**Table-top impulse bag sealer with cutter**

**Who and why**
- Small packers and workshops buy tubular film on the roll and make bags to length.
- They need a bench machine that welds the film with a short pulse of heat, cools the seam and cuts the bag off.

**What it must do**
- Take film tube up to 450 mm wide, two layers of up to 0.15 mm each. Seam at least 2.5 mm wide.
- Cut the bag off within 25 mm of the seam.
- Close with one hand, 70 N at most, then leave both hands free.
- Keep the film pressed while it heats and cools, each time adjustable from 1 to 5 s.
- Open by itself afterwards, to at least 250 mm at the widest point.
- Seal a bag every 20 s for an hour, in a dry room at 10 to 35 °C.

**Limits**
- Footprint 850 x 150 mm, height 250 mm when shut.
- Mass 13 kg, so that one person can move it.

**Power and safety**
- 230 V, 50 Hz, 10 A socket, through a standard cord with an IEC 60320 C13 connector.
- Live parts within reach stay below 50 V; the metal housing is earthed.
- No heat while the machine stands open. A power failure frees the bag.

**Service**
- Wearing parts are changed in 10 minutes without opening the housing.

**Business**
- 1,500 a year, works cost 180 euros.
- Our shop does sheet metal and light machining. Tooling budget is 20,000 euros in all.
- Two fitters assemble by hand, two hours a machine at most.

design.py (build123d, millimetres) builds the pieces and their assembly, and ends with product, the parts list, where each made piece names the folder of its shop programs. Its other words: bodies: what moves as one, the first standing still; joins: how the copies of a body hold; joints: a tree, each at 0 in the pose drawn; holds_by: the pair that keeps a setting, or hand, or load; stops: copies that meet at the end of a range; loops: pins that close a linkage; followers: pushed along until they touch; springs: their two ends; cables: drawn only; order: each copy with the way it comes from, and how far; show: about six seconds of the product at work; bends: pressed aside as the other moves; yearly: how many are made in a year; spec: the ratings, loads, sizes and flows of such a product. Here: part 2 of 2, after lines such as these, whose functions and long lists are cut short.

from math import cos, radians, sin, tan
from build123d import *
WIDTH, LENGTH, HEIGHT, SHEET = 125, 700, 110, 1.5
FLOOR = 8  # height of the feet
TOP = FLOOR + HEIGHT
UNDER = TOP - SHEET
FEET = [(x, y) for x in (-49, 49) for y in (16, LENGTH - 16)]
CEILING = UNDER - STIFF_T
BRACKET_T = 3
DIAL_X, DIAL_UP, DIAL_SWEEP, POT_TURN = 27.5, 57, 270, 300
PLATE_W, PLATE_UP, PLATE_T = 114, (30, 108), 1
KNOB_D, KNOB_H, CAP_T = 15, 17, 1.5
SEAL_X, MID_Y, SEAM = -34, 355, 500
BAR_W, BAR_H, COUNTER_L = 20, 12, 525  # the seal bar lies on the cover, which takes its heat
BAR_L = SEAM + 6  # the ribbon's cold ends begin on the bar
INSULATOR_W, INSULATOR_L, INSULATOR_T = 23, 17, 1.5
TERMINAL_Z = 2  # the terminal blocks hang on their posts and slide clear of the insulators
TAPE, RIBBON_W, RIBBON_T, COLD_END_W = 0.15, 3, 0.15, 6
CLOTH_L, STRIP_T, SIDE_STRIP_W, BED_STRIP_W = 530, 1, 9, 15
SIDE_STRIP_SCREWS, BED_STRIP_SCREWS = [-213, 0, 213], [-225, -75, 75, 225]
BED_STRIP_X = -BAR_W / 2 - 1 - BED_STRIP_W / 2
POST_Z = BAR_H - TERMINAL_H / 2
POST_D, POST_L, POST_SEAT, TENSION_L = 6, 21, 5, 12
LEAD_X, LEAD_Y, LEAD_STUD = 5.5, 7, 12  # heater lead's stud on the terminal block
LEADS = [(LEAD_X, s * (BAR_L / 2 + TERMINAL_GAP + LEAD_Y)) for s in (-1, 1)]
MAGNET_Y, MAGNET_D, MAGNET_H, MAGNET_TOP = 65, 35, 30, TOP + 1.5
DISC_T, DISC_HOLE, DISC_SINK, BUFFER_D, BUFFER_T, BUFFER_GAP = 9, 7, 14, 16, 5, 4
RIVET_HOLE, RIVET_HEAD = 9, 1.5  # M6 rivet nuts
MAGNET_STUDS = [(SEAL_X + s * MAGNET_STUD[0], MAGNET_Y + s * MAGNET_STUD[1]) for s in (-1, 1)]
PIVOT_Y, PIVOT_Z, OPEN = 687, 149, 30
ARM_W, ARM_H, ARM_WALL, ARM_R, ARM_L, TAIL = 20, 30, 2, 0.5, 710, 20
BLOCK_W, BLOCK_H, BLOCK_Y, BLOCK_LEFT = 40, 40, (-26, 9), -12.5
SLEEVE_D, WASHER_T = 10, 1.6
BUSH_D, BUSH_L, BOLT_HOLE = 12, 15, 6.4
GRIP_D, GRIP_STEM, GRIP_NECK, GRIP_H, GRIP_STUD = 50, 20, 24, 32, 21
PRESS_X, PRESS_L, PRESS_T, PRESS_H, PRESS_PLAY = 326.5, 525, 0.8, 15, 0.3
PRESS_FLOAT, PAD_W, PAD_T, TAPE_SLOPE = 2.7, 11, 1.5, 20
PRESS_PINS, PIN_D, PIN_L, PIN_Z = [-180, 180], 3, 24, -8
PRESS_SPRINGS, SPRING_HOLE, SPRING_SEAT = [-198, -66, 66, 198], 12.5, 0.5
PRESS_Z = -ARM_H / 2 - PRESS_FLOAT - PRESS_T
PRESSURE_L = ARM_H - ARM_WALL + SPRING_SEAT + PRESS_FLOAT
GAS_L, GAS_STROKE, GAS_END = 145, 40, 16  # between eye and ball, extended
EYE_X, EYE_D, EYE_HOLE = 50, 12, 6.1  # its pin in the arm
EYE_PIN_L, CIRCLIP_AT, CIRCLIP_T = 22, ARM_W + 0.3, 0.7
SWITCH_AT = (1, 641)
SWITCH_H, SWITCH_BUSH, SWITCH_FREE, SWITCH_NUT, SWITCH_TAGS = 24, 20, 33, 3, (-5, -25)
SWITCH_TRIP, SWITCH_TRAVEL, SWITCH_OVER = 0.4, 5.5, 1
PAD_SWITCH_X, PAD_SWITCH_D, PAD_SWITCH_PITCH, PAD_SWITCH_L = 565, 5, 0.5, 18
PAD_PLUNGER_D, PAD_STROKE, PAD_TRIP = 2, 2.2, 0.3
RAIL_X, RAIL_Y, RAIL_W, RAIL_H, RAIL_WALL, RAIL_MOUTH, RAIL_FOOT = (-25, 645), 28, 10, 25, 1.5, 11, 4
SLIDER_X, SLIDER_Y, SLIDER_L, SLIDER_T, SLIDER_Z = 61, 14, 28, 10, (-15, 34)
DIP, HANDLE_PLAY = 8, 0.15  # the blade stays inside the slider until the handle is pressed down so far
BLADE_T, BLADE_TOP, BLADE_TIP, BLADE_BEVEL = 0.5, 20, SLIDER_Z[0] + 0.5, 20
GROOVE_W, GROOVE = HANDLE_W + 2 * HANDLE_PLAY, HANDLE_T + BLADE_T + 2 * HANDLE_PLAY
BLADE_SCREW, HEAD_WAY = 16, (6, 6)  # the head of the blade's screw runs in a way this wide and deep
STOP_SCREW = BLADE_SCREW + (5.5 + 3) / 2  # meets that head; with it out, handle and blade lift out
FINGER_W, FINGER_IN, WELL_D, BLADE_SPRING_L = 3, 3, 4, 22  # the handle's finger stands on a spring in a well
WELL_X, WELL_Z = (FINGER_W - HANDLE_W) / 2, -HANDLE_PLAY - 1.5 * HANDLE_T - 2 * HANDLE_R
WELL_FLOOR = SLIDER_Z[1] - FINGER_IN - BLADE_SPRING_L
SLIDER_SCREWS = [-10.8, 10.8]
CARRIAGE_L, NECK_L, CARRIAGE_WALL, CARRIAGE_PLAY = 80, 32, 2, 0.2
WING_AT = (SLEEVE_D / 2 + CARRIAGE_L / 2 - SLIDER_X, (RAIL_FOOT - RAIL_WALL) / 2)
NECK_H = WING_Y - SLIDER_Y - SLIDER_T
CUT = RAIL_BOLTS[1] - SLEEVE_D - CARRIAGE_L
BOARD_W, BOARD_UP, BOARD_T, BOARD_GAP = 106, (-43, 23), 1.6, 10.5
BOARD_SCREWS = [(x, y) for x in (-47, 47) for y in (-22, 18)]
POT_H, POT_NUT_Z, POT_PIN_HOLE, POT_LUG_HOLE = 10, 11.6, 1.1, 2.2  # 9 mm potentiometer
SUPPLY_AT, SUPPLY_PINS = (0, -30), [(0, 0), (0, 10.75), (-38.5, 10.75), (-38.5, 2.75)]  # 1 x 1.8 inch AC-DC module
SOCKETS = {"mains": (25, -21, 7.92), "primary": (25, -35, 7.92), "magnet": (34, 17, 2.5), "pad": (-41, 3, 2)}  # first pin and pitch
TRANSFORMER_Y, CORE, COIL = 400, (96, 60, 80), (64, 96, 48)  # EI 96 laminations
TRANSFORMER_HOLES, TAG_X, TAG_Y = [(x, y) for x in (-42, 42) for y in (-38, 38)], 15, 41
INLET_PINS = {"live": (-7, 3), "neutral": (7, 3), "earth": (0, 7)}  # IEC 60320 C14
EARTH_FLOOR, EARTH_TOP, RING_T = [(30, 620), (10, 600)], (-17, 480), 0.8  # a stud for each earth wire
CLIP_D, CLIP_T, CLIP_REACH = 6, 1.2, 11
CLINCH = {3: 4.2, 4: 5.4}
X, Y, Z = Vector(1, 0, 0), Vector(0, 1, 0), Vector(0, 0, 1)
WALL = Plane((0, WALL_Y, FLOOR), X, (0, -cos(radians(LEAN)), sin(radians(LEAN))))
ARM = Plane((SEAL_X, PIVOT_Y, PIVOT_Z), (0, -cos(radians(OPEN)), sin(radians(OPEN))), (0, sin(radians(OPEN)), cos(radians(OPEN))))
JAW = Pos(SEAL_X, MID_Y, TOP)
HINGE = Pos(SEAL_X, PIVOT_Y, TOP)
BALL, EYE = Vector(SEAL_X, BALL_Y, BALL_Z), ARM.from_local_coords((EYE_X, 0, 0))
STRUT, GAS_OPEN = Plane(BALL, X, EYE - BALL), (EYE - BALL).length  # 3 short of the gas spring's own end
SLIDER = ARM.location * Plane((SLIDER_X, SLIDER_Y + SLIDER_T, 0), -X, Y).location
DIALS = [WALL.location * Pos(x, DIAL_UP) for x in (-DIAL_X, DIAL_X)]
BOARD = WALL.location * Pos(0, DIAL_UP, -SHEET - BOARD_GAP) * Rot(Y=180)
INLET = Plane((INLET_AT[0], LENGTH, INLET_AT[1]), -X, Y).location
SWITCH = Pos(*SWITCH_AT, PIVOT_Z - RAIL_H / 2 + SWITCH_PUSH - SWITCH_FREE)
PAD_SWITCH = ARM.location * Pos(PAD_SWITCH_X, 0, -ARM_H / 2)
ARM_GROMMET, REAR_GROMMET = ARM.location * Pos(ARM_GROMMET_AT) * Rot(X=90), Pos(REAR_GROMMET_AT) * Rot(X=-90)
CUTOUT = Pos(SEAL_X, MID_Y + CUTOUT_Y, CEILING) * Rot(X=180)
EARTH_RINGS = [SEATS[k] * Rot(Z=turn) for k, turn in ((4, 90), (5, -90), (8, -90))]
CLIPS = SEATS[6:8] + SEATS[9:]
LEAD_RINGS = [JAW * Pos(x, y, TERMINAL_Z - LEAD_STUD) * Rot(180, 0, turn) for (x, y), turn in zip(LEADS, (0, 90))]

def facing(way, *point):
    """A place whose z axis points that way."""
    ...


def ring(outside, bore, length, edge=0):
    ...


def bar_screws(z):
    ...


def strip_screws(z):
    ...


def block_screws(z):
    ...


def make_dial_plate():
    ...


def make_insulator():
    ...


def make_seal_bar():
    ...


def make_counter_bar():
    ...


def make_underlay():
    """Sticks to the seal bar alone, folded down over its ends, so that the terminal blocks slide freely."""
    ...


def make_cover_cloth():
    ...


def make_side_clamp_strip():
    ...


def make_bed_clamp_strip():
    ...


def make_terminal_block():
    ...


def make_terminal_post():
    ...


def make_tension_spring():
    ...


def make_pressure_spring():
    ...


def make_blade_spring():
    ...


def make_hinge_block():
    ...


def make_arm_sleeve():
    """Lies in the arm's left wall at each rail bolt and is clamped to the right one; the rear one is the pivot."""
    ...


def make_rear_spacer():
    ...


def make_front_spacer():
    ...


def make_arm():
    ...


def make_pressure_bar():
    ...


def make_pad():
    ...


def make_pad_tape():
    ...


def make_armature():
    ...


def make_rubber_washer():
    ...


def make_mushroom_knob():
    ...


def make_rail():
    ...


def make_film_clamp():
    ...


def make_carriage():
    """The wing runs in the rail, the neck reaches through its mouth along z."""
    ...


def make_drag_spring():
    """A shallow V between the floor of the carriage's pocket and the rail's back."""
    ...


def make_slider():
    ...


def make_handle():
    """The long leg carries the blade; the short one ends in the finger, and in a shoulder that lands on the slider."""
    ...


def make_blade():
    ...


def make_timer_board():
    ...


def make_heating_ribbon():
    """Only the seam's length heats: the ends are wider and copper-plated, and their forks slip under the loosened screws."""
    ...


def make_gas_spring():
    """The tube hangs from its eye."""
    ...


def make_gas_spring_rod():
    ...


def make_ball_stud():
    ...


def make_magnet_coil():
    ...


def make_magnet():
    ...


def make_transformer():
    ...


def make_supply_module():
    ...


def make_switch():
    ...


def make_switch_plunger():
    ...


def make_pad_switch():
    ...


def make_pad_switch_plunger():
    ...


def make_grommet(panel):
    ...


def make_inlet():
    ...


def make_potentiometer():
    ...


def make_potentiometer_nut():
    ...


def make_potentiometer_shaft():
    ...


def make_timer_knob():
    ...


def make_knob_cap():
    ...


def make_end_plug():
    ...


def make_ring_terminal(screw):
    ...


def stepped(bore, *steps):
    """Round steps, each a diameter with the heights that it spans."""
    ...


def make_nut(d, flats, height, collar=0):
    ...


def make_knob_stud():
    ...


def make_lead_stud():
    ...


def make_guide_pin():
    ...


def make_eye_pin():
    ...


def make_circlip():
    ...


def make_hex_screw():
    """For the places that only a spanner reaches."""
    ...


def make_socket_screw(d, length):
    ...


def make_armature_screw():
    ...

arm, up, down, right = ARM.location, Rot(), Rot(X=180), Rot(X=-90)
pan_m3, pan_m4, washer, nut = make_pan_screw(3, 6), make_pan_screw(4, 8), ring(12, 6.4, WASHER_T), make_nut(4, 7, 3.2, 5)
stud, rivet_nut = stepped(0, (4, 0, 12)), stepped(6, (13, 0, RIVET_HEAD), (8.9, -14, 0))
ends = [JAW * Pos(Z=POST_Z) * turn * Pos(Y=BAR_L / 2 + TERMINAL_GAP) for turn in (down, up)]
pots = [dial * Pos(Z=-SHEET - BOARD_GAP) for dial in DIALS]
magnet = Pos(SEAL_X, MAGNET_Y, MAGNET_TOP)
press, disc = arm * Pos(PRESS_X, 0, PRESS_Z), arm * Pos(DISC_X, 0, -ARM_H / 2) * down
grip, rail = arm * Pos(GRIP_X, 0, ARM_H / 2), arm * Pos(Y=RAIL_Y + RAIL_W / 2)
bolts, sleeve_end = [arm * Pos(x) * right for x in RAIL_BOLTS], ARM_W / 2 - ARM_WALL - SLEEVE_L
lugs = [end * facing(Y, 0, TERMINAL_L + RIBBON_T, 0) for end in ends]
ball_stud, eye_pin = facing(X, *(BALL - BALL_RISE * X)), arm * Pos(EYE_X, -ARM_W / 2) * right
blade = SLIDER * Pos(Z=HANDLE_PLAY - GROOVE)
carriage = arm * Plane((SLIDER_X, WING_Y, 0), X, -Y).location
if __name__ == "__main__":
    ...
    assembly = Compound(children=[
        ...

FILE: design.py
        Pos(0, TRANSFORMER_Y, FLOOR + SHEET) * make_transformer(),  # Transformer-1
        INLET * make_inlet(),  # Mains inlet-1
        REAR_GROMMET * make_grommet(SHEET),  # Rear grommet-1
        *[WALL.location * Pos(x, DIAL_UP + y) * down * ring(CLINCH[3], 3, SHEET + BOARD_GAP) for x, y in BOARD_SCREWS],  # Standoff

        BOARD * make_timer_board(),  # Timer board-1
        BOARD * Pos(*SUPPLY_AT, BOARD_T) * make_supply_module(),  # Supply module-1
        *[BOARD * Pos(x, y, BOARD_T) * pan_m3 for x, y in BOARD_SCREWS],  # Board screw
        WALL.location * make_dial_plate(),  # Dial plate-1
        *[place * make_potentiometer() for place in pots],  # Potentiometer
        *[place * make_potentiometer_shaft() for place in pots],  # Potentiometer shaft
        *[place * Pos(Z=POT_H) * ring(13, 7.1, BOARD_GAP - POT_H) for place in pots],  # Shim
        *[dial * Pos(Z=PLATE_T - POT_NUT_Z) * make_potentiometer_nut() for dial in DIALS],  # Potentiometer nut
        *[dial * Pos(Z=PLATE_T + 0.5) * make_timer_knob() for dial in DIALS],  # Timer knob
        DIALS[0] * Pos(Z=PLATE_T + 0.5 + KNOB_H) * make_knob_cap(),  # Cooling cap-1
        DIALS[1] * Pos(Z=PLATE_T + 0.5 + KNOB_H) * make_knob_cap(),  # Sealing cap-1
        *[JAW * Pos(Z=INSULATOR_T / 2) * turn * Pos(Y=BAR_L / 2) * make_insulator() for turn in (down, up)],  # Insulator
        JAW * make_seal_bar(),  # Seal bar-1
        Pos(0, MID_Y, TOP) * make_counter_bar(),  # Counter bar-1
        *[place * down * make_socket_screw(4, 10) for place in bar_screws(CEILING)],  # Bar screw
        JAW * make_underlay(),  # Underlay-1
        *[end * make_terminal_block() for end in ends],  # Terminal block
        *[end * facing(-Y, 0, POST_SEAT, 0) * make_terminal_post() for end in ends],  # Terminal post
        *[end * facing(-Y, 0, POST_SEAT - POST_L, 0) * make_tension_spring() for end in ends],  # Tension spring
        JAW * Pos(Z=POST_Z) * make_heating_ribbon(),  # Heating ribbon-1
        lugs[0] * pan_m3,  # Terminal screw-1
        lugs[1] * make_hex_screw(),  # Rear terminal screw-1
        *[JAW * Pos(x, y, TERMINAL_Z) * down * make_lead_stud() for x, y in LEADS],  # Lead stud
        *[place * make_ring_terminal(3) for place in LEAD_RINGS],  # Lead terminal
        *[place * Pos(Z=RING_T) * pan_m3 for place in LEAD_RINGS],  # Lead screw
        JAW * make_cover_cloth(),  # Cover cloth-1
        JAW * Pos(BAR_W / 2 + TAPE, 0, POST_Z) * Rot(Y=90) * make_side_clamp_strip(),  # Side clamp strip-1
        *[JAW * facing(X, BAR_W / 2 + TAPE + STRIP_T, y, POST_Z) * make_hex_screw() for y in SIDE_STRIP_SCREWS],  # Side strip screw
        JAW * Pos(BED_STRIP_X, 0, TAPE) * make_bed_clamp_strip(),  # Bed clamp strip-1
        *[place * pan_m4 for place in strip_screws(TOP + TAPE + STRIP_T)],  # Bed strip screw
        magnet * make_magnet(),  # Magnet-1
        magnet * make_magnet_coil(),  # Magnet coil-1
        magnet * Pos(Z=-MAGNET_H - BRACKET_T) * down * make_socket_screw(5, 10),  # Magnet screw-1
        *[Pos(*p, UNDER) * down * stepped(0, (5, 0, 40)) for p in MAGNET_STUDS],  # Magnet stud
        *[Pos(*p, MAGNET_TOP - MAGNET_H) * make_nut(5, 8, 4.7) for p in MAGNET_STUDS],  # Setting nut
        *[Pos(*p, MAGNET_TOP - MAGNET_H - BRACKET_T) * down * make_nut(5, 8, 4.7, 6.2) for p in MAGNET_STUDS],  # Magnet nut
        SWITCH * make_switch(),  # Switch-1
        SWITCH * Pos(Z=SWITCH_FREE) * make_switch_plunger(),  # Switch plunger-1
        *[Pos(*SWITCH_AT, z) * make_nut(12, 16, SWITCH_NUT) for z in (TOP, CEILING - SWITCH_NUT)],  # Switch nut
        HINGE * make_hinge_block(),  # Hinge block-1
        *[place * down * make_socket_screw(6, 16) for place in block_screws(CEILING - BRACKET_T)],  # Hinge screw
        *[bolts[0] * Pos(Z=y) * ring(BUSH_D, SLEEVE_D, BUSH_L) for y in (-BUSH_L / 2, BLOCK_LEFT + BLOCK_W - BUSH_L)],  # Pivot bush
        ball_stud * make_ball_stud(),  # Ball stud-1
        STRUT.location * make_gas_spring_rod(),  # Gas spring rod-1
        STRUT.location * Pos(Z=GAS_OPEN) * make_gas_spring(),  # Gas spring-1
        eye_pin * make_eye_pin(),  # Eye pin-1
        eye_pin * Pos(Z=CIRCLIP_AT) * make_circlip(),  # Circlip-1
        arm * make_arm(),  # Arm-1
        arm * Pos(ARM_L) * Rot(Y=90) * make_end_plug(),  # End plug-1
        PAD_SWITCH * make_pad_switch(),  # Pad switch-1
        PAD_SWITCH * Pos(Z=-PAD_STROKE) * make_pad_switch_plunger(),  # Pad switch plunger-1
        ARM_GROMMET * make_grommet(ARM_WALL),  # Arm grommet-1
        *[place * rivet_nut for place in (grip, disc)],  # Rivet nut
        grip * make_mushroom_knob(),  # Mushroom knob-1

        grip * Pos(Z=GRIP_STUD) * make_knob_stud(),  # Knob stud-1
        disc * Pos(Z=RIVET_HEAD + (BUFFER_GAP - BUFFER_T) / 2) * make_rubber_washer(),  # Rubber washer-1
        disc * Pos(Z=RIVET_HEAD + BUFFER_GAP + DISC_T) * make_armature(),  # Armature-1
        disc * Pos(Z=RIVET_HEAD + BUFFER_GAP + DISC_T - 0.28) * make_armature_screw(),  # Armature screw-1
        press * make_pressure_bar(),  # Pressure bar-1
        press * Pos(Z=-PAD_T) * make_pad(),  # Pad-1
        press * make_pad_tape(),  # Pad tape-1
        *[press * Pos(x, 0, PRESS_T) * make_pressure_spring() for x in PRESS_SPRINGS],  # Pressure spring
        *[arm * Pos(PRESS_X + x, PIN_L / 2, PIN_Z) * right * make_guide_pin() for x in PRESS_PINS],  # Guide pin
        *[place * Pos(Z=sleeve_end) * make_arm_sleeve() for place in bolts],  # Arm sleeve
        bolts[0] * Pos(Z=ARM_W / 2) * make_rear_spacer(),  # Rear spacer-1

        bolts[1] * Pos(Z=ARM_W / 2 + WASHER_T) * make_front_spacer(),  # Front spacer-1
        *[place * Pos(Z=sleeve_end - WASHER_T) * down * make_socket_screw(6, 60) for place in bolts],  # Rail bolt
        *[place * Pos(Z=y) * washer for y in (sleeve_end - WASHER_T, RAIL_Y + RAIL_W) for place in bolts],  # Washer
        bolts[1] * Pos(Z=ARM_W / 2) * washer,  # Washer-5
        *[place * Pos(Z=RAIL_Y + RAIL_W + WASHER_T) * make_nut(6, 10, 5.2, 7) for place in bolts],  # Lock nut
        ball_stud * down * Pos(Z=BRACKET_T) * make_nut(6, 10, 5.2, 7),  # Lock nut-3
        rail * make_rail(),  # Rail-1
        rail * Pos(Z=-RAIL_H / 2) * make_film_clamp(),  # Film clamp-1
        carriage * make_carriage(),  # Carriage-1
        carriage * Pos(*WING_AT, -CARRIAGE_WALL) * down * make_drag_spring(),  # Drag spring-1
        SLIDER * make_slider(),  # Slider-1
        *[carriage * Pos(x, 0, NECK_H - CARRIAGE_WALL) * down * make_socket_screw(3, 10) for x in SLIDER_SCREWS],  # Slider screw
        SLIDER * facing(Y, WELL_X, WELL_FLOOR, WELL_Z) * make_blade_spring(),  # Blade spring-1
        blade * make_blade(),  # Blade-1
        blade * Pos(Z=BLADE_T) * make_handle(),  # Handle-1
        blade * Pos(Y=BLADE_SCREW) * down * make_socket_screw(3, 4),  # Blade screw-1
        SLIDER * Pos(0, STOP_SCREW, -SLIDER_T) * down * make_socket_screw(3, 6),  # Stop screw-1
    ])


def made(name, material, finish, **more):
    return {name: {"folder": name.lower().replace(" ", "_"), "material": material, "finish": finish, **more}}


def unit(name, sold_as, material, finish, grams, *threads):
    listed = [{"male": male, "d": d, "pitch": pitch, "from": [0, 0, a], "to": [0, 0, b]} for male, d, pitch, a, b in threads]
    return {name: {"bought": sold_as, "material": material, "finish": finish, "grams": grams, "threads": listed}}


def copies(name, first, last):
    return [f"{name}-{k}" for k in range(first, last + 1)]


def xyz(place, *point):
    """A point of that place, in the product."""
    return [round(v, 3) for v in (place * Pos(*point)).position]


def put(names, way=None, travel=30):
    step = {"put": [names] if isinstance(names, str) else names}
    return step if way is None else {**step, "from": list(way), "travel": travel}


def steer(name, *moves):
    """A step whose way out is these straight moves."""
    return {**put(name), "path": [list(move) for move in moves]}


def lead(colour, d, start, end, *between, on_arm=0):
    """A wire; each end is its terminal and a point just off it, and so many of its first points move with the arm."""
    points = [*start, *between, *reversed(end)]
    ways = [Vector(points[min(k + 1, len(points) - 1)]) - Vector(points[max(k - 1, 0)]) for k in range(len(points))]
    through = [["arm" if k < on_arm else "frame", list(p), list(way.normalized())] for k, (p, way) in enumerate(zip(points, ways))]
    return {"d": d, "finish": f"{colour} plastic", "through": through}


def socket(name, pole):
    x, y, pitch = SOCKETS[name]
    return [xyz(BOARD, x + pole * pitch, y, z) for z in (BOARD_T, 25)]


def inlet_tab(pin):
    return [xyz(INLET, *INLET_PINS[pin], z) for z in (-31, -42)]


def barrel(ring_terminal):
    return [xyz(ring_terminal, x, 0, z) for x, z in ((10, 2), (22, 6))]


def switch_tab(k):
    return [xyz(SWITCH, 0, SWITCH_TAGS[k], -SWITCH_H - z) for z in (5, 20)]


def floor_run(x, z):
    """Through both clips on the floor, past the transformer."""
    return [*clip(0, x, -0.8), (54, 470, z), (54, 330, z), *clip(1, x, -0.8)]


def cutout_tab(side):
    return [xyz(CUTOUT, 6 * side, 0, z) for z in (19, 34)]


def clip(k, x, z, way=-1):
    """Through a cable clip, off its axis by x and z; -1 runs toward the front."""
    return sorted([xyz(CLIPS[k], CLIP_REACH + x, y, CLIP_D / 2 + CLIP_T + z) for y in (-8, 8)], key=lambda p: way * p[1])


def tag(side, end):
    return [(side * TAG_X, TRANSFORMER_Y + end * TAG_Y, FLOOR + SHEET + (CORE[2] + COIL[2]) / 2 + z) for z in (7, 19)]


def pad_lead(pole):
    """Stuck in the arm's upper corner beside each spring, then round the pivot to the board; a knot behind each grommet takes the pull.
    The rear knot lies 80 mm in, so that the lead pays out as the cover is lifted."""
    off, springs = 1.3 * (pole - 0.5), [PRESS_X + x for x in reversed(PRESS_SPRINGS)]
    corner = [xyz(ARM_AT, x, 0.9 + ARM_WALL - ARM_W / 2, ARM_H / 2 - ARM_WALL - 1.6 + off) for x in (springs[0] + 10, *springs, EYE_X + 8, EYE_X)]
    arm = [*[xyz(PAD_SWITCH, off, 0, PAD_SWITCH_L + z) for z in (-1, 4)], *corner, *[xyz(ARM_GROMMET, 0, off, z) for z in (-7, -3, 1, 6)]]
    return lead("grey", 1.2, arm, socket("pad", pole), (off - 57, 697, 145), (off - 53, 711, 105), *[xyz(REAR_GROMMET, off, 0, z) for z in (5, 1, -3, -12)],
                (off - 50, 635, 90), (off - 45, 590, 87 + off), (48, 590, 87 + off), (48, 565, 87 + off), (off + 14, 568, 92 + off), (off + 12, 548, 103),
                *clip(2, off, -1.6), *clip(3, off, -1.6), (off + 5, 170, 96), (off - 38, 145, 88), (off + 20, 110, 80), on_arm=len(arm))


ALONG, ABOVE, OUT, ARM_AT = ARM.x_dir, ARM.z_dir, WALL.z_dir, ARM.location
POT = "PCB potentiometer 9 mm, 100k linear, M7 bush, D shaft 15"
KNOB = "fluted control knob with cap, 17 x 18.5, skirt 22, for shaft 6 mm D"
FOOT = "rubber foot with steel washer, 15 x 8, for an M3 screw"
MAGNET = "holding electromagnet 35 x 30, 12 V 4 W, 300 N"
GAS = "gas spring 6/15, stroke 40, length 145, 100 N, oil-damped to 30 mm/s outward, eye 6.1 x 15 and ball socket"
LIMIT = "snap-action limit switch, panel plunger M12, 15 A 250 V"
TOUCH = f"miniature plunger switch M5 x 0.5 x 18, normally open, trips at {PAD_TRIP} of {PAD_STROKE} stroke, 1 N, 24 V 20 mA, two flexible leads"
ALUMINIUM, STAINLESS, TURNED, GALVANISED = "aluminium 6063-T6", "stainless steel 304", "free-cutting steel 11SMnPb30", "galvanised steel DX51D"

product = {
    "name": "Table-top impulse sealer with cutter",
    "yearly": 1500,
    "pieces": {
        **made("Cover", STAINLESS, "stainless steel"),
        **made("Chassis", "steel DC01", "#555b66 paint"),
        **made("Stiffener", GALVANISED, "zinc steel"),
        **made("Magnet bracket", GALVANISED, "zinc steel"),
        **made("Spring bracket", GALVANISED, "zinc steel"),
        **made("Dial plate", "ABS", "#2e2e34 plastic", inside="white plastic"),  # engraving laminate, black on a white core
        **made("Name label", "PET", "#c4c8cc plastic"),
        **made("Rating label", "PET", "#c4c8cc plastic"),
        **made("Insulator", "phenolic laminate", "black plastic"),
        **made("Seal bar", ALUMINIUM, "aluminium"),
        **made("Counter bar", ALUMINIUM, "aluminium"),
        **made("Underlay", "PTFE", "#d2b99b plastic", flexible=True),  # underlay, cloth and pad tape are PTFE-coated glass fabric
        **made("Cover cloth", "PTFE", "#d2b99b plastic", flexible=True),
        **made("Side clamp strip", STAINLESS, "stainless steel"),
        **made("Bed clamp strip", STAINLESS, "stainless steel"),
        **made("Terminal block", "brass C360", "nickel"),
        **made("Terminal post", "phenolic laminate", "brown plastic"),
        **made("Tension spring", "spring steel", "steel"),
        **made("Pressure spring", "spring steel", "steel"),
        **made("Blade spring", "spring steel", "steel"),
        **made("Drag spring", "stainless spring steel 301", "stainless steel", flexible=True),
        **made("Hinge block", "aluminium 6061-T6", "aluminium"),
        **made("Arm sleeve", TURNED, "zinc steel"),
        **made("Rear spacer", TURNED, "zinc steel"),
        **made("Front spacer", TURNED, "zinc steel"),
        **made("Arm", ALUMINIUM, "aluminium"),
        **made("Pressure bar", STAINLESS, "stainless steel"),
        **made("Pad", "silicone", "white rubber"),
        **made("Pad tape", "PTFE", "#d2b99b plastic", flexible=True),
        **made("Armature", TURNED, "zinc steel"),
        **made("Rubber washer", "rubber NBR", "black rubber"),
        **made("Mushroom knob", "bakelite", "black plastic"),
        **made("Rail", ALUMINIUM, "aluminium"),
        **made("Film clamp", "silicone", "#f0eee6 rubber"),  # 40 Shore A
        **made("Carriage", "acetal (POM)", "white plastic"),
        **made("Slider", "aluminium 6061-T6", "aluminium"),
        **made("Handle", "structural steel S355", "nickel"),  # the cold-forming grade S355MC, for its fold
        **made("Blade", "stainless steel 420", "stainless steel"),
        **made("Timer board", "FR4", "green plastic"),
        **unit("Heating ribbon", "impulse sealer ribbon NiCr 3 x 0.15, 500 heated, copper-plated cold ends with forks, 28 V 650 W", "nickel-chromium", "stainless steel", 2),
        **unit("Transformer", "safety transformer EI 96, 230 V to 28 V, 720 VA intermittent, with thermal cut-out", "steel", "dark grey paint", 3600),
        **unit("Supply module", "AC-DC power supply module for PCB, 230 V to 12 V, 10 W, starts within 0.1 s", "pbt-gf30", "black plastic", 40),
        **unit("Mains inlet", "IEC appliance inlet C14, 10 A, with fuse, snap-in, 1.5 mm panel", "pa6", "black plastic", 17),  # its T 4 A fuse is not drawn
        **unit("Cut-out", "half-inch snap disc thermostat with bracket, 60 C, opens when hot, 10 A 250 V", "phenolic", "black plastic", 6),
        **unit("Cable clip", "nylon P-clip 6 mm, 10 wide, M4, black", "pa6", "black plastic", 0.65),
        **unit("Magnet", MAGNET, "steel", "zinc steel", 130, (False, 5, 0.8, -MAGNET_H, 10 - MAGNET_H)),
        **unit("Magnet coil", MAGNET, "copper", "black plastic", 50),
        **unit("Switch", LIMIT, "bakelite", "zinc steel", 45, (True, 12, 1, 0, SWITCH_BUSH)),
        **unit("Switch plunger", LIMIT, "steel", "zinc steel", 7),
        **unit("Switch nut", LIMIT, "steel", "zinc steel", 3, (False, 12, 1, 0, SWITCH_NUT)),
        **unit("Pad switch", TOUCH, "stainless steel", "stainless steel", 2, (True, PAD_SWITCH_D, PAD_SWITCH_PITCH, 0, PAD_SWITCH_L)),
        **unit("Pad switch plunger", TOUCH, "stainless steel", "stainless steel", 0.2),
        **unit("Arm grommet", "rubber grommet for a 5 mm hole, 5 x 3, 2 mm panel", "rubber", "black rubber", 0.2),
        **unit("Rear grommet", "rubber grommet for a 5 mm hole, 5 x 3, 1.5 mm panel", "rubber", "black rubber", 0.2),
        **unit("Potentiometer", POT, "zinc steel", "zinc steel", 3.4, (True, 7, 0.75, POT_H + 0.5, POT_H + 5)),
        **unit("Potentiometer shaft", POT, "aluminium", "aluminium", 1.1),
        **unit("Potentiometer nut", POT, "nickel brass", "nickel", 0.7, (False, 7, 0.75, POT_NUT_Z, POT_NUT_Z + 2)),
        **unit("Shim", "shim ring 7 x 13 x 0.5", "steel", "steel", 0.4),
        **unit("Timer knob", KNOB, "abs", "black plastic", 3),
        **unit("Cooling cap", KNOB, "abs", "#5ab4f0 plastic", 0.5),
        **unit("Sealing cap", KNOB, "abs", "#f0504b plastic", 0.5),
        **unit("Foot", FOOT, "rubber", "black rubber", 1.2),
        **unit("Foot washer", FOOT, "zinc steel", "zinc steel", 0.4),
        **unit("End plug", "tube end plug or cap, plug for tube 30 x 20 x 1-2", "polyethylene", "#3a3a40 plastic", 3.7),
        **unit("Rivet nut", "blind rivet nut M6, flat head, sheet 0.5-3, steel", "zinc steel", "zinc steel", 4.3, (False, 6, 1, -7.5, -14)),
        **unit("Pivot bush", "wrapped composite bush 10 x 12 x 15", "steel, lined with PTFE", "zinc steel", 4),
        **unit("Gas spring", GAS, "mild steel S235", "black paint", 45),
        **unit("Gas spring rod", GAS, "steel C35", "chrome", 23),
        **unit("Ball stud", GAS, "zinc steel", "zinc steel", 6, (True, 6, 1, 0, -12)),
        **unit("Eye pin", "clevis pin 6 x 22 with groove for DIN 6799 5", "zinc steel", "zinc steel", 6),
        **unit("Guide pin", "slotted spring pin ISO 8752 3 x 24, heavy duty, 6.32 kN", "spring steel", "blackened steel", 0.8),
        **unit("Lead stud", "male-female hexagon standoff M3 x 12 + 6, 5.5 across flats, brass", "brass", "brass", 2.5,
               (True, 3, 0.5, -0.75, -6), (False, 3, 0.5, LEAD_STUD, LEAD_STUD - 6)),
        **unit("Lead terminal", "ring terminal DIN 46234, 2.5 mm2, M3", "copper, tinned", "tin", 0.7),
        **unit("Earth terminal", "ring terminal DIN 46234, 2.5 mm2, M4", "copper, tinned", "tin", 0.7),
        **{name: {"bought": size, "finish": "zinc steel"} for size, names in {
            "ISO7045 M3x6": ["Foot screw", "Board screw", "Terminal screw", "Lead screw"], "ISO4017 M3x6": ["Rear terminal screw", "Side strip screw"],
            "ISO7045 M4x8": ["Cover screw", "Bed strip screw"], "ISO4762 M4x10": ["Bar screw"],
            "ISO4762 M5x10": ["Magnet screw"], "ISO4762 M6x16": ["Hinge screw"], "ISO4762 M6x60": ["Rail bolt"],
            "ISO10642 M6x30": ["Armature screw"], "ROD M6x35": ["Knob stud"], "ISO4762 M3x10": ["Cut-out screw", "Slider screw"],
            "ISO4762 M3x4": ["Blade screw"], "ISO4762 M3x6": ["Stop screw"], "DIN6799 5": ["Circlip"],
            "STUD M5x40": ["Magnet stud"], "ISO4032 M5": ["Setting nut"], "ISO7040 M5": ["Magnet nut"],
            "ISO10511 M4": ["Nut"], "ISO7040 M6": ["Lock nut"], "ISO7089 M6": ["Washer"], "STUD M4x12": ["Stud"],
            "CLINCH M4": ["Side nut", "Strip nut"], "CLINCH M3": ["Foot nut"], "STANDOFF M3x12": ["Standoff"]}.items() for name in names},
    },
    "bodies": {
        "frame": ["Chassis-1"],  # the terminal blocks slide 1 mm as the ribbon grows, and the armature rocks on its rubber
        "arm": ["Arm-1", "End plug-1", "Mushroom knob-1", "Knob stud-1", "Rubber washer-1", "Armature-1", "Armature screw-1", "Pad switch-1", "Arm grommet-1",
                "Rear spacer-1", "Front spacer-1", "Rail-1", "Film clamp-1", "Eye pin-1", "Circlip-1", *copies("Washer", 1, 5), *copies("Pressure spring", 1, 4),
                *[copy for name in ("Rivet nut", "Guide pin", "Arm sleeve", "Rail bolt", "Lock nut") for copy in copies(name, 1, 2)]],
        "pressure bar": ["Pressure bar-1", "Pad-1", "Pad tape-1"],
        "cutter": ["Carriage-1", "Drag spring-1", "Slider-1", "Blade spring-1", "Stop screw-1", *copies("Slider screw", 1, 2)],
        "knife": ["Handle-1", "Blade-1", "Blade screw-1"],
        "gas rod": ["Gas spring rod-1"],
        "gas tube": ["Gas spring-1"],
        "switch plunger": ["Switch plunger-1"],
        "pad plunger": ["Pad switch plunger-1"],
        "cooling dial": ["Potentiometer shaft-1", "Timer knob-1", "Cooling cap-1"],
        "sealing dial": ["Potentiometer shaft-2", "Timer knob-2", "Sealing cap-1"],
    },
    "joins": [
        *[[copy, "Chassis-1", "press"] for copy in copies("Side nut", 1, 8) + copies("Foot nut", 1, 4) + copies("Standoff", 1, 4) + copies("Stud", 1, 8)],
        *[[copy, "Stiffener-1", "press"] for copy in copies("Stud", 9, 11) + copies("Magnet stud", 1, 2) + copies("Strip nut", 1, 4)],
        *[[f"{a}-{k}", b, how] for k in (1, 2) for a, b, how in [
            ("Pivot bush", "Hinge block-1", "press"), ("Guide pin", "Arm-1", "press"), ("Rivet nut", "Arm-1", "crimp"),
            ("Potentiometer", "Timer board-1", "solder"), ("Terminal post", f"Terminal block-{k}", "press"),
            ("Timer knob", f"Potentiometer shaft-{k}", "press"), ("Insulator", "Cover-1", "glue")]],
        ["Supply module-1", "Timer board-1", "solder"], ["Mains inlet-1", "Chassis-1", "snap"], ["Circlip-1", "Eye pin-1", "snap"],
        ["End plug-1", "Arm-1", "press"], ["Film clamp-1", "Rail-1", "press"],
        ["Arm grommet-1", "Arm-1", "snap"], ["Rear grommet-1", "Chassis-1", "snap"],
        ["Mushroom knob-1", "Knob stud-1", "overmould"],
        # These three come with a silicone adhesive on their backs, good to 260 C
        ["Underlay-1", "Seal bar-1", "glue"], ["Pad tape-1", "Pressure bar-1", "glue"], ["Pad-1", "Pressure bar-1", "glue"],
        # Thread locker, where each stroke jolts the screw
        *[[screw, nut, "glue"] for screw, nut in [
            ("Armature screw-1", "Rivet nut-2"), ("Knob stud-1", "Rivet nut-1"), ("Magnet screw-1", "Magnet-1"), ("Hinge screw-1", "Hinge block-1"),
            ("Hinge screw-2", "Hinge block-1"), ("Slider screw-1", "Slider-1"), ("Slider screw-2", "Slider-1"), ("Pad switch-1", "Arm-1")]],
        ["Name label-1", "Cover-1", "glue"], ["Rating label-1", "Cover-1", "glue"],
    ],
    "joints": [
        {"name": "close", "type": "hinge", "on": "frame", "moves": "arm", "at": list(ARM.origin), "axis": list(X), "range": [0, OPEN],
         "holds_by": ["Gas spring-1", "Gas spring rod-1"]},
        {"name": "cut", "type": "slide", "on": "arm", "moves": "cutter", "at": xyz(ARM_AT, SLIDER_X, RAIL_Y + RAIL_W / 2, 0),
         "axis": list(ALONG), "range": [0, CUT], "holds_by": ["Drag spring-1", "Rail-1"]},
        {"name": "dip", "type": "slide", "on": "cutter", "moves": "knife", "at": xyz(SLIDER, 0, 0, -GROOVE / 2), "axis": list(-ABOVE), "range": [0, DIP]},
        {"name": "float", "type": "slide", "on": "arm", "moves": "pressure bar", "at": xyz(ARM_AT, PRESS_X, 0, PRESS_Z),
         "axis": list(ABOVE), "range": [0, PRESS_FLOAT]},  # it also tilts in its two slots, so that it can't jam
        {"name": "lean", "type": "hinge", "on": "frame", "moves": "gas rod", "at": list(BALL), "axis": list(X)},
        {"name": "lift", "type": "slide", "on": "gas rod", "moves": "gas tube", "at": list(BALL), "axis": list(STRUT.z_dir),
         "range": [GAS_L - GAS_STROKE - GAS_OPEN, GAS_L - GAS_OPEN]},
        {"name": "trip", "type": "slide", "on": "frame", "moves": "switch plunger", "at": [*SWITCH_AT, TOP], "axis": list(-Z), "range": [0, SWITCH_TRAVEL]},
        {"name": "start", "type": "slide", "on": "arm", "moves": "pad plunger", "at": xyz(PAD_SWITCH, 0, 0, 0), "axis": list(ABOVE), "range": [0, PAD_STROKE]},
        *[{"name": f"{name} time", "type": "hinge", "on": "frame", "moves": f"{name} dial", "at": xyz(dial, 0, 0, 0), "axis": list(-OUT),
           "range": [-POT_TURN / 2, POT_TURN / 2], "holds_by": [f"Potentiometer-{k}", f"Potentiometer shaft-{k}"]}
          for k, name, dial in zip((1, 2), ("cooling", "sealing"), DIALS)],
    ],
    "stops": [
        {"joint": "close", "at": 0, "between": ["Arm-1", "Hinge block-1"]},
        {"joint": "close", "at": OPEN, "between": ["Armature-1", "Magnet-1"]},
        {"joint": "cut", "at": 0, "between": ["Carriage-1", "Rear spacer-1"]},
        {"joint": "cut", "at": CUT, "between": ["Carriage-1", "Front spacer-1"]},
        {"joint": "dip", "at": 0, "between": ["Blade screw-1", "Stop screw-1"]},
        {"joint": "dip", "at": DIP, "between": ["Handle-1", "Slider-1"]},
    ],
    "loops": [{"between": ["gas tube", "arm"], "at": list(EYE), "axis": list(X)}],
    "followers": [
        {"joint": "float", "between": ["Pad tape-1", "Cover cloth-1"], "toward": -1},
        {"joint": "trip", "between": ["Switch plunger-1", "Rail-1"], "toward": -1},
        {"joint": "start", "between": ["Pad switch plunger-1", "Pressure bar-1"], "toward": -1},
    ],
    "bends": [["Film clamp-1", "Counter bar-1"]],

    "springs": [
        {"copy": "Blade spring-1", "from": ["cutter", xyz(SLIDER, WELL_X, WELL_FLOOR, WELL_Z)],
         "to": ["knife", xyz(SLIDER, WELL_X, WELL_FLOOR + BLADE_SPRING_L, WELL_Z)]},
        *[{"copy": f"Pressure spring-{k}", "from": ["pressure bar", xyz(ARM_AT, PRESS_X + x, 0, PRESS_Z + PRESS_T)],
           "to": ["arm", xyz(ARM_AT, PRESS_X + x, 0, PRESS_Z + PRESS_T + PRESSURE_L)]} for k, x in enumerate(PRESS_SPRINGS, 1)],
    ],

    "cables": [
        # The live core runs through fuse, arm switch and cut-out to the board: with either open, heater and magnet are dead
        # Each lead from chassis to cover lies in a loop, so that it is plugged with the cover lifted 100 mm; the earth lead has the most slack
        lead("brown", 2.6, inlet_tab("live"), switch_tab(0), (50, 615, 45), (15, 600, 45)),
        lead("brown", 2.6, switch_tab(1), cutout_tab(1), (-15, 565, 45), (-5, 615, 30), (40, 595, 17), *floor_run(1.3, 38), (40, 165, 30), (-5, 160, 65)),
        lead("brown", 2.6, cutout_tab(-1), socket("mains", 0), (-45, 220, 25), (-45, 120, 15)),
        lead("blue", 2.6, inlet_tab("neutral"), socket("mains", 1), *floor_run(-1.3, 34), (0, 120, 34)),
        lead("#9acd32", 3.6, inlet_tab("earth"), barrel(EARTH_RINGS[0])),
        lead("#9acd32", 3.6, barrel(EARTH_RINGS[1]), barrel(EARTH_RINGS[2]), (5, 495, 20), (-45, 495, 30), (-45, 545, 75)),
        lead("black", 2.6, socket("primary", 0), tag(-1, -1), (-25, 90, 20), (-22, 200, 25), (-20, 290, 70), (-18, 330, 92)),
        lead("blue", 2.6, socket("primary", 1), tag(1, -1), (0, 130, 22), *clip(1, 0, 1.5, 1), (20, 325, 85)),
        lead("red", 3.6, tag(1, 1), barrel(LEAD_RINGS[0]), (25, 430, 97), (48, 405, 95), (48, 270, 95), (12, 260, 97), *clip(3, 0, 1.1), (8, 120, 105)),
        lead("red", 3.6, tag(-1, 1), barrel(LEAD_RINGS[1]), (-5, 455, 98), (50, 460, 90), (45, 490, 90), (12, 495, 97), *clip(2, 0, 1.1, 1), (-10, 565, 100)),
        *[lead("yellow", 1.6, [(SEAL_X + MAGNET_D / 2 + x, MAGNET_Y + 3 * k, MAGNET_TOP - 20) for x in (-3, 6)], socket("magnet", k),
               (-5 - 3 * k, 100, 85), (-30 - 3 * k, 100, 65)) for k in (0, 1)],
        pad_lead(0), pad_lead(1),
    ],
    # The 720 VA and the ribbon's 220 C last a second or two in each cycle
    "spec": {"size": [730, WIDTH, None], "grams": 10000, "volts": 230, "watts": 720, "hot": {"Heating ribbon-1": 220},
             "loads": [{"joint": "close", "newtons": 250}, {"joint": "cut", "newtons": 60}]},
    "order": [
        *[{"group": f"terminal {k}", "steps": [put(f"Terminal block-{k}"), put(f"Terminal post-{k}", way), put(f"Lead stud-{k}", -Z)]}
          for k, way in ((1, Y), (2, -Y))],
        {"group": "seal bar", "steps": [
            put("Seal bar-1"), put("Underlay-1", Z),
            *[step for k, way in ((1, -Y), (2, Y)) for step in (put(f"Tension spring-{k}", way), put(f"@terminal {k}", way))]]},
        {"group": "hinge", "steps": [put("Hinge block-1"), put("Pivot bush-1", -X), put("Pivot bush-2", X)]},
        {"group": "strut", "steps": [put("Spring bracket-1"), put(["Ball stud-1", "Gas spring rod-1", "Gas spring-1"], X), put("Lock nut-3", -X)]},
        {"group": "magnet", "steps": [put(["Magnet-1", "Magnet coil-1"]), put("Magnet bracket-1", -Z), put("Magnet screw-1", -Z)]},
        {"group": "stiffener", "steps": [
            put("Stiffener-1"), put(copies("Stud", 9, 11), Z), put(copies("Magnet stud", 1, 2), Z, 45), put(copies("Strip nut", 1, 4), -Z)]},
        {"group": "board", "steps": [
            put("Timer board-1"), put("Supply module-1", -OUT), *[put([f"Potentiometer-{k}", f"Potentiometer shaft-{k}"], OUT) for k in (1, 2)],
            put(copies("Shim", 1, 2), OUT)]},
        {"group": "knob", "steps": [put("Knob stud-1"), put("Mushroom knob-1", ABOVE)]},
        {"group": "pressure bar", "steps": [put("Pressure bar-1"), put("Pad-1", -ABOVE), put("Pad tape-1", -ABOVE)]},
        {"group": "arm", "steps": [
            put("Arm-1"), put("Rivet nut-1", ABOVE), put("Rivet nut-2", -ABOVE), put("End plug-1", ALONG), put("@knob", ABOVE),
            put("Arm grommet-1", -X), put(["Pad switch-1", "Pad switch plunger-1"], -ABOVE),
            put(copies("Pressure spring", 1, 4), -ABOVE, 40), put("@pressure bar", -ABOVE), put(copies("Guide pin", 1, 2), -X),
            put("Rubber washer-1", -ABOVE), put("Armature-1", -ABOVE), put("Armature screw-1", -ABOVE, 40)]},
        {"group": "cutter", "steps": [put("Slider-1"), put("Carriage-1", X), put(copies("Slider screw", 1, 2), X), put("Drag spring-1", X)]},
        {"group": "knife", "steps": [put("Handle-1"), put("Blade-1", -X), put("Blade screw-1", -X)]},
        {"group": "rail", "steps": [put("Rail-1"), put("Film clamp-1", ALONG, 600), put("@cutter", -ALONG, 120)]},
        {"group": "top", "steps": [
            put("Cover-1"), put("@stiffener", -Z, 120), put(copies("Insulator", 1, 2), Z), put("@seal bar", Z),
            put(copies("Bar screw", 1, 4), -Z, 120), put(copies("Lead terminal", 1, 2), -Z, 120), put(copies("Lead screw", 1, 2), -Z, 120),
            put("Counter bar-1", Z), put(copies("Bar screw", 5, 8), -Z, 120),
            put("Cut-out-1", -Z, 120), put(copies("Cut-out screw", 1, 2), -Z, 120),
            put("Earth terminal-3", -Z, 120), put(copies("Cable clip", 3, 4), -Z, 120), put(copies("Nut", 9, 11), -Z, 120),
            put(copies("Setting nut", 1, 2), -Z, 100), put("@magnet", -Z, 120), put(copies("Magnet nut", 1, 2), -Z, 100),
            put(["Switch-1", "Switch plunger-1", "Switch nut-2"], -Z, 140), put("Switch nut-1", Z),
            put("@hinge", Z), steer("@strut", -3 * Y, -180 * Z), put(copies("Hinge screw", 1, 2), -Z, 120), put("Name label-1", Z), put("Rating label-1", X),
            # The hinge screws are tightened once the eye is pinned, and so draw the gas spring in by its 3 mm
            put("@arm", ABOVE, 60), put(copies("Arm sleeve", 1, 2), -X), put(copies("Washer", 1, 2), -X), put(copies("Rail bolt", 1, 2), -X, 70),
            put("Eye pin-1", -X), put("Circlip-1", -ABOVE),
            put(["Rear spacer-1", "Washer-5"], X, 50), put("Front spacer-1", X, 50), put("@rail", X, 50),
            put(copies("Washer", 3, 4), X), put(copies("Lock nut", 1, 2), X)]},
        put("Chassis-1"), put(copies("Side nut", 1, 4), -X, 10), put(copies("Side nut", 5, 8), X, 10),
        *[{"put": copies("Foot nut", k, k), "path": [[0, 0, 5], [0, 40 if y < MID_Y else -40, 0], [0, 0, 120]]} for k, (x, y) in enumerate(FEET, 1)],
        put(copies("Stud", 1, 8), -Z), put(copies("Standoff", 1, 4), OUT),
        *[put([f"Foot-{k}", f"Foot washer-{k}"], -Z) for k in range(1, 5)], put(copies("Foot screw", 1, 4), -Z),
        put("Mains inlet-1", Y, 40), put("Rear grommet-1", Y), put("Transformer-1", Z, 110), put(copies("Earth terminal", 1, 2), Z),
        put(copies("Cable clip", 1, 2), Z), put(copies("Nut", 1, 8), Z, 110),
        {"put": ["@board"], "path": [list(-OUT * 18), [0, 35, 0], [0, 0, 120]]}, put(copies("Board screw", 1, 4), -OUT, 40),
        put("Dial plate-1", OUT), put(copies("Potentiometer nut", 1, 2), OUT),
        put(["Timer knob-1", "Cooling cap-1"], OUT), put(["Timer knob-2", "Sealing cap-1"], OUT),
        # Magnet and switch are set from below before the housing is shut
        put("@top", Z, 120), put(copies("Cover screw", 1, 4), X), put(copies("Cover screw", 5, 8), -X),
        # Ribbon, cloth and blade wear: they go on last, from outside, as they do when they are changed
        steer("Heating ribbon-1", 14 * Z, -60 * X), steer("Terminal screw-1", -7 * Y, -40 * X), steer("Rear terminal screw-1", 7 * Y, -40 * X),
        steer("Cover cloth-1", 14 * Z, -60 * X), steer("Side clamp strip-1", 14 * Z, 100 * X),
        *[steer(screw, 6.5 * X, 14 * Z, 100 * X) for screw in copies("Side strip screw", 1, 3)],
        put("Bed clamp strip-1", -X), put(copies("Bed strip screw", 1, 4), Z),
        put("Blade spring-1", ABOVE), put("@knife", ABOVE, 60), put("Stop screw-1", -X),
    ],
    "show": [
        {"move": {"sealing time": -45, "cooling time": 30}, "seconds": 0.7},
        {"move": {"close": OPEN}, "seconds": 1.2},
        {"move": {"dip": DIP}, "seconds": 0.3},
        {"move": {"cut": CUT}, "seconds": 1.4},
        {"move": {"dip": 0}, "seconds": 0.3},
        {"move": {"cut": 0}, "seconds": 1},
        {"move": {"close": 0}, "seconds": 1.1},
    ],
}
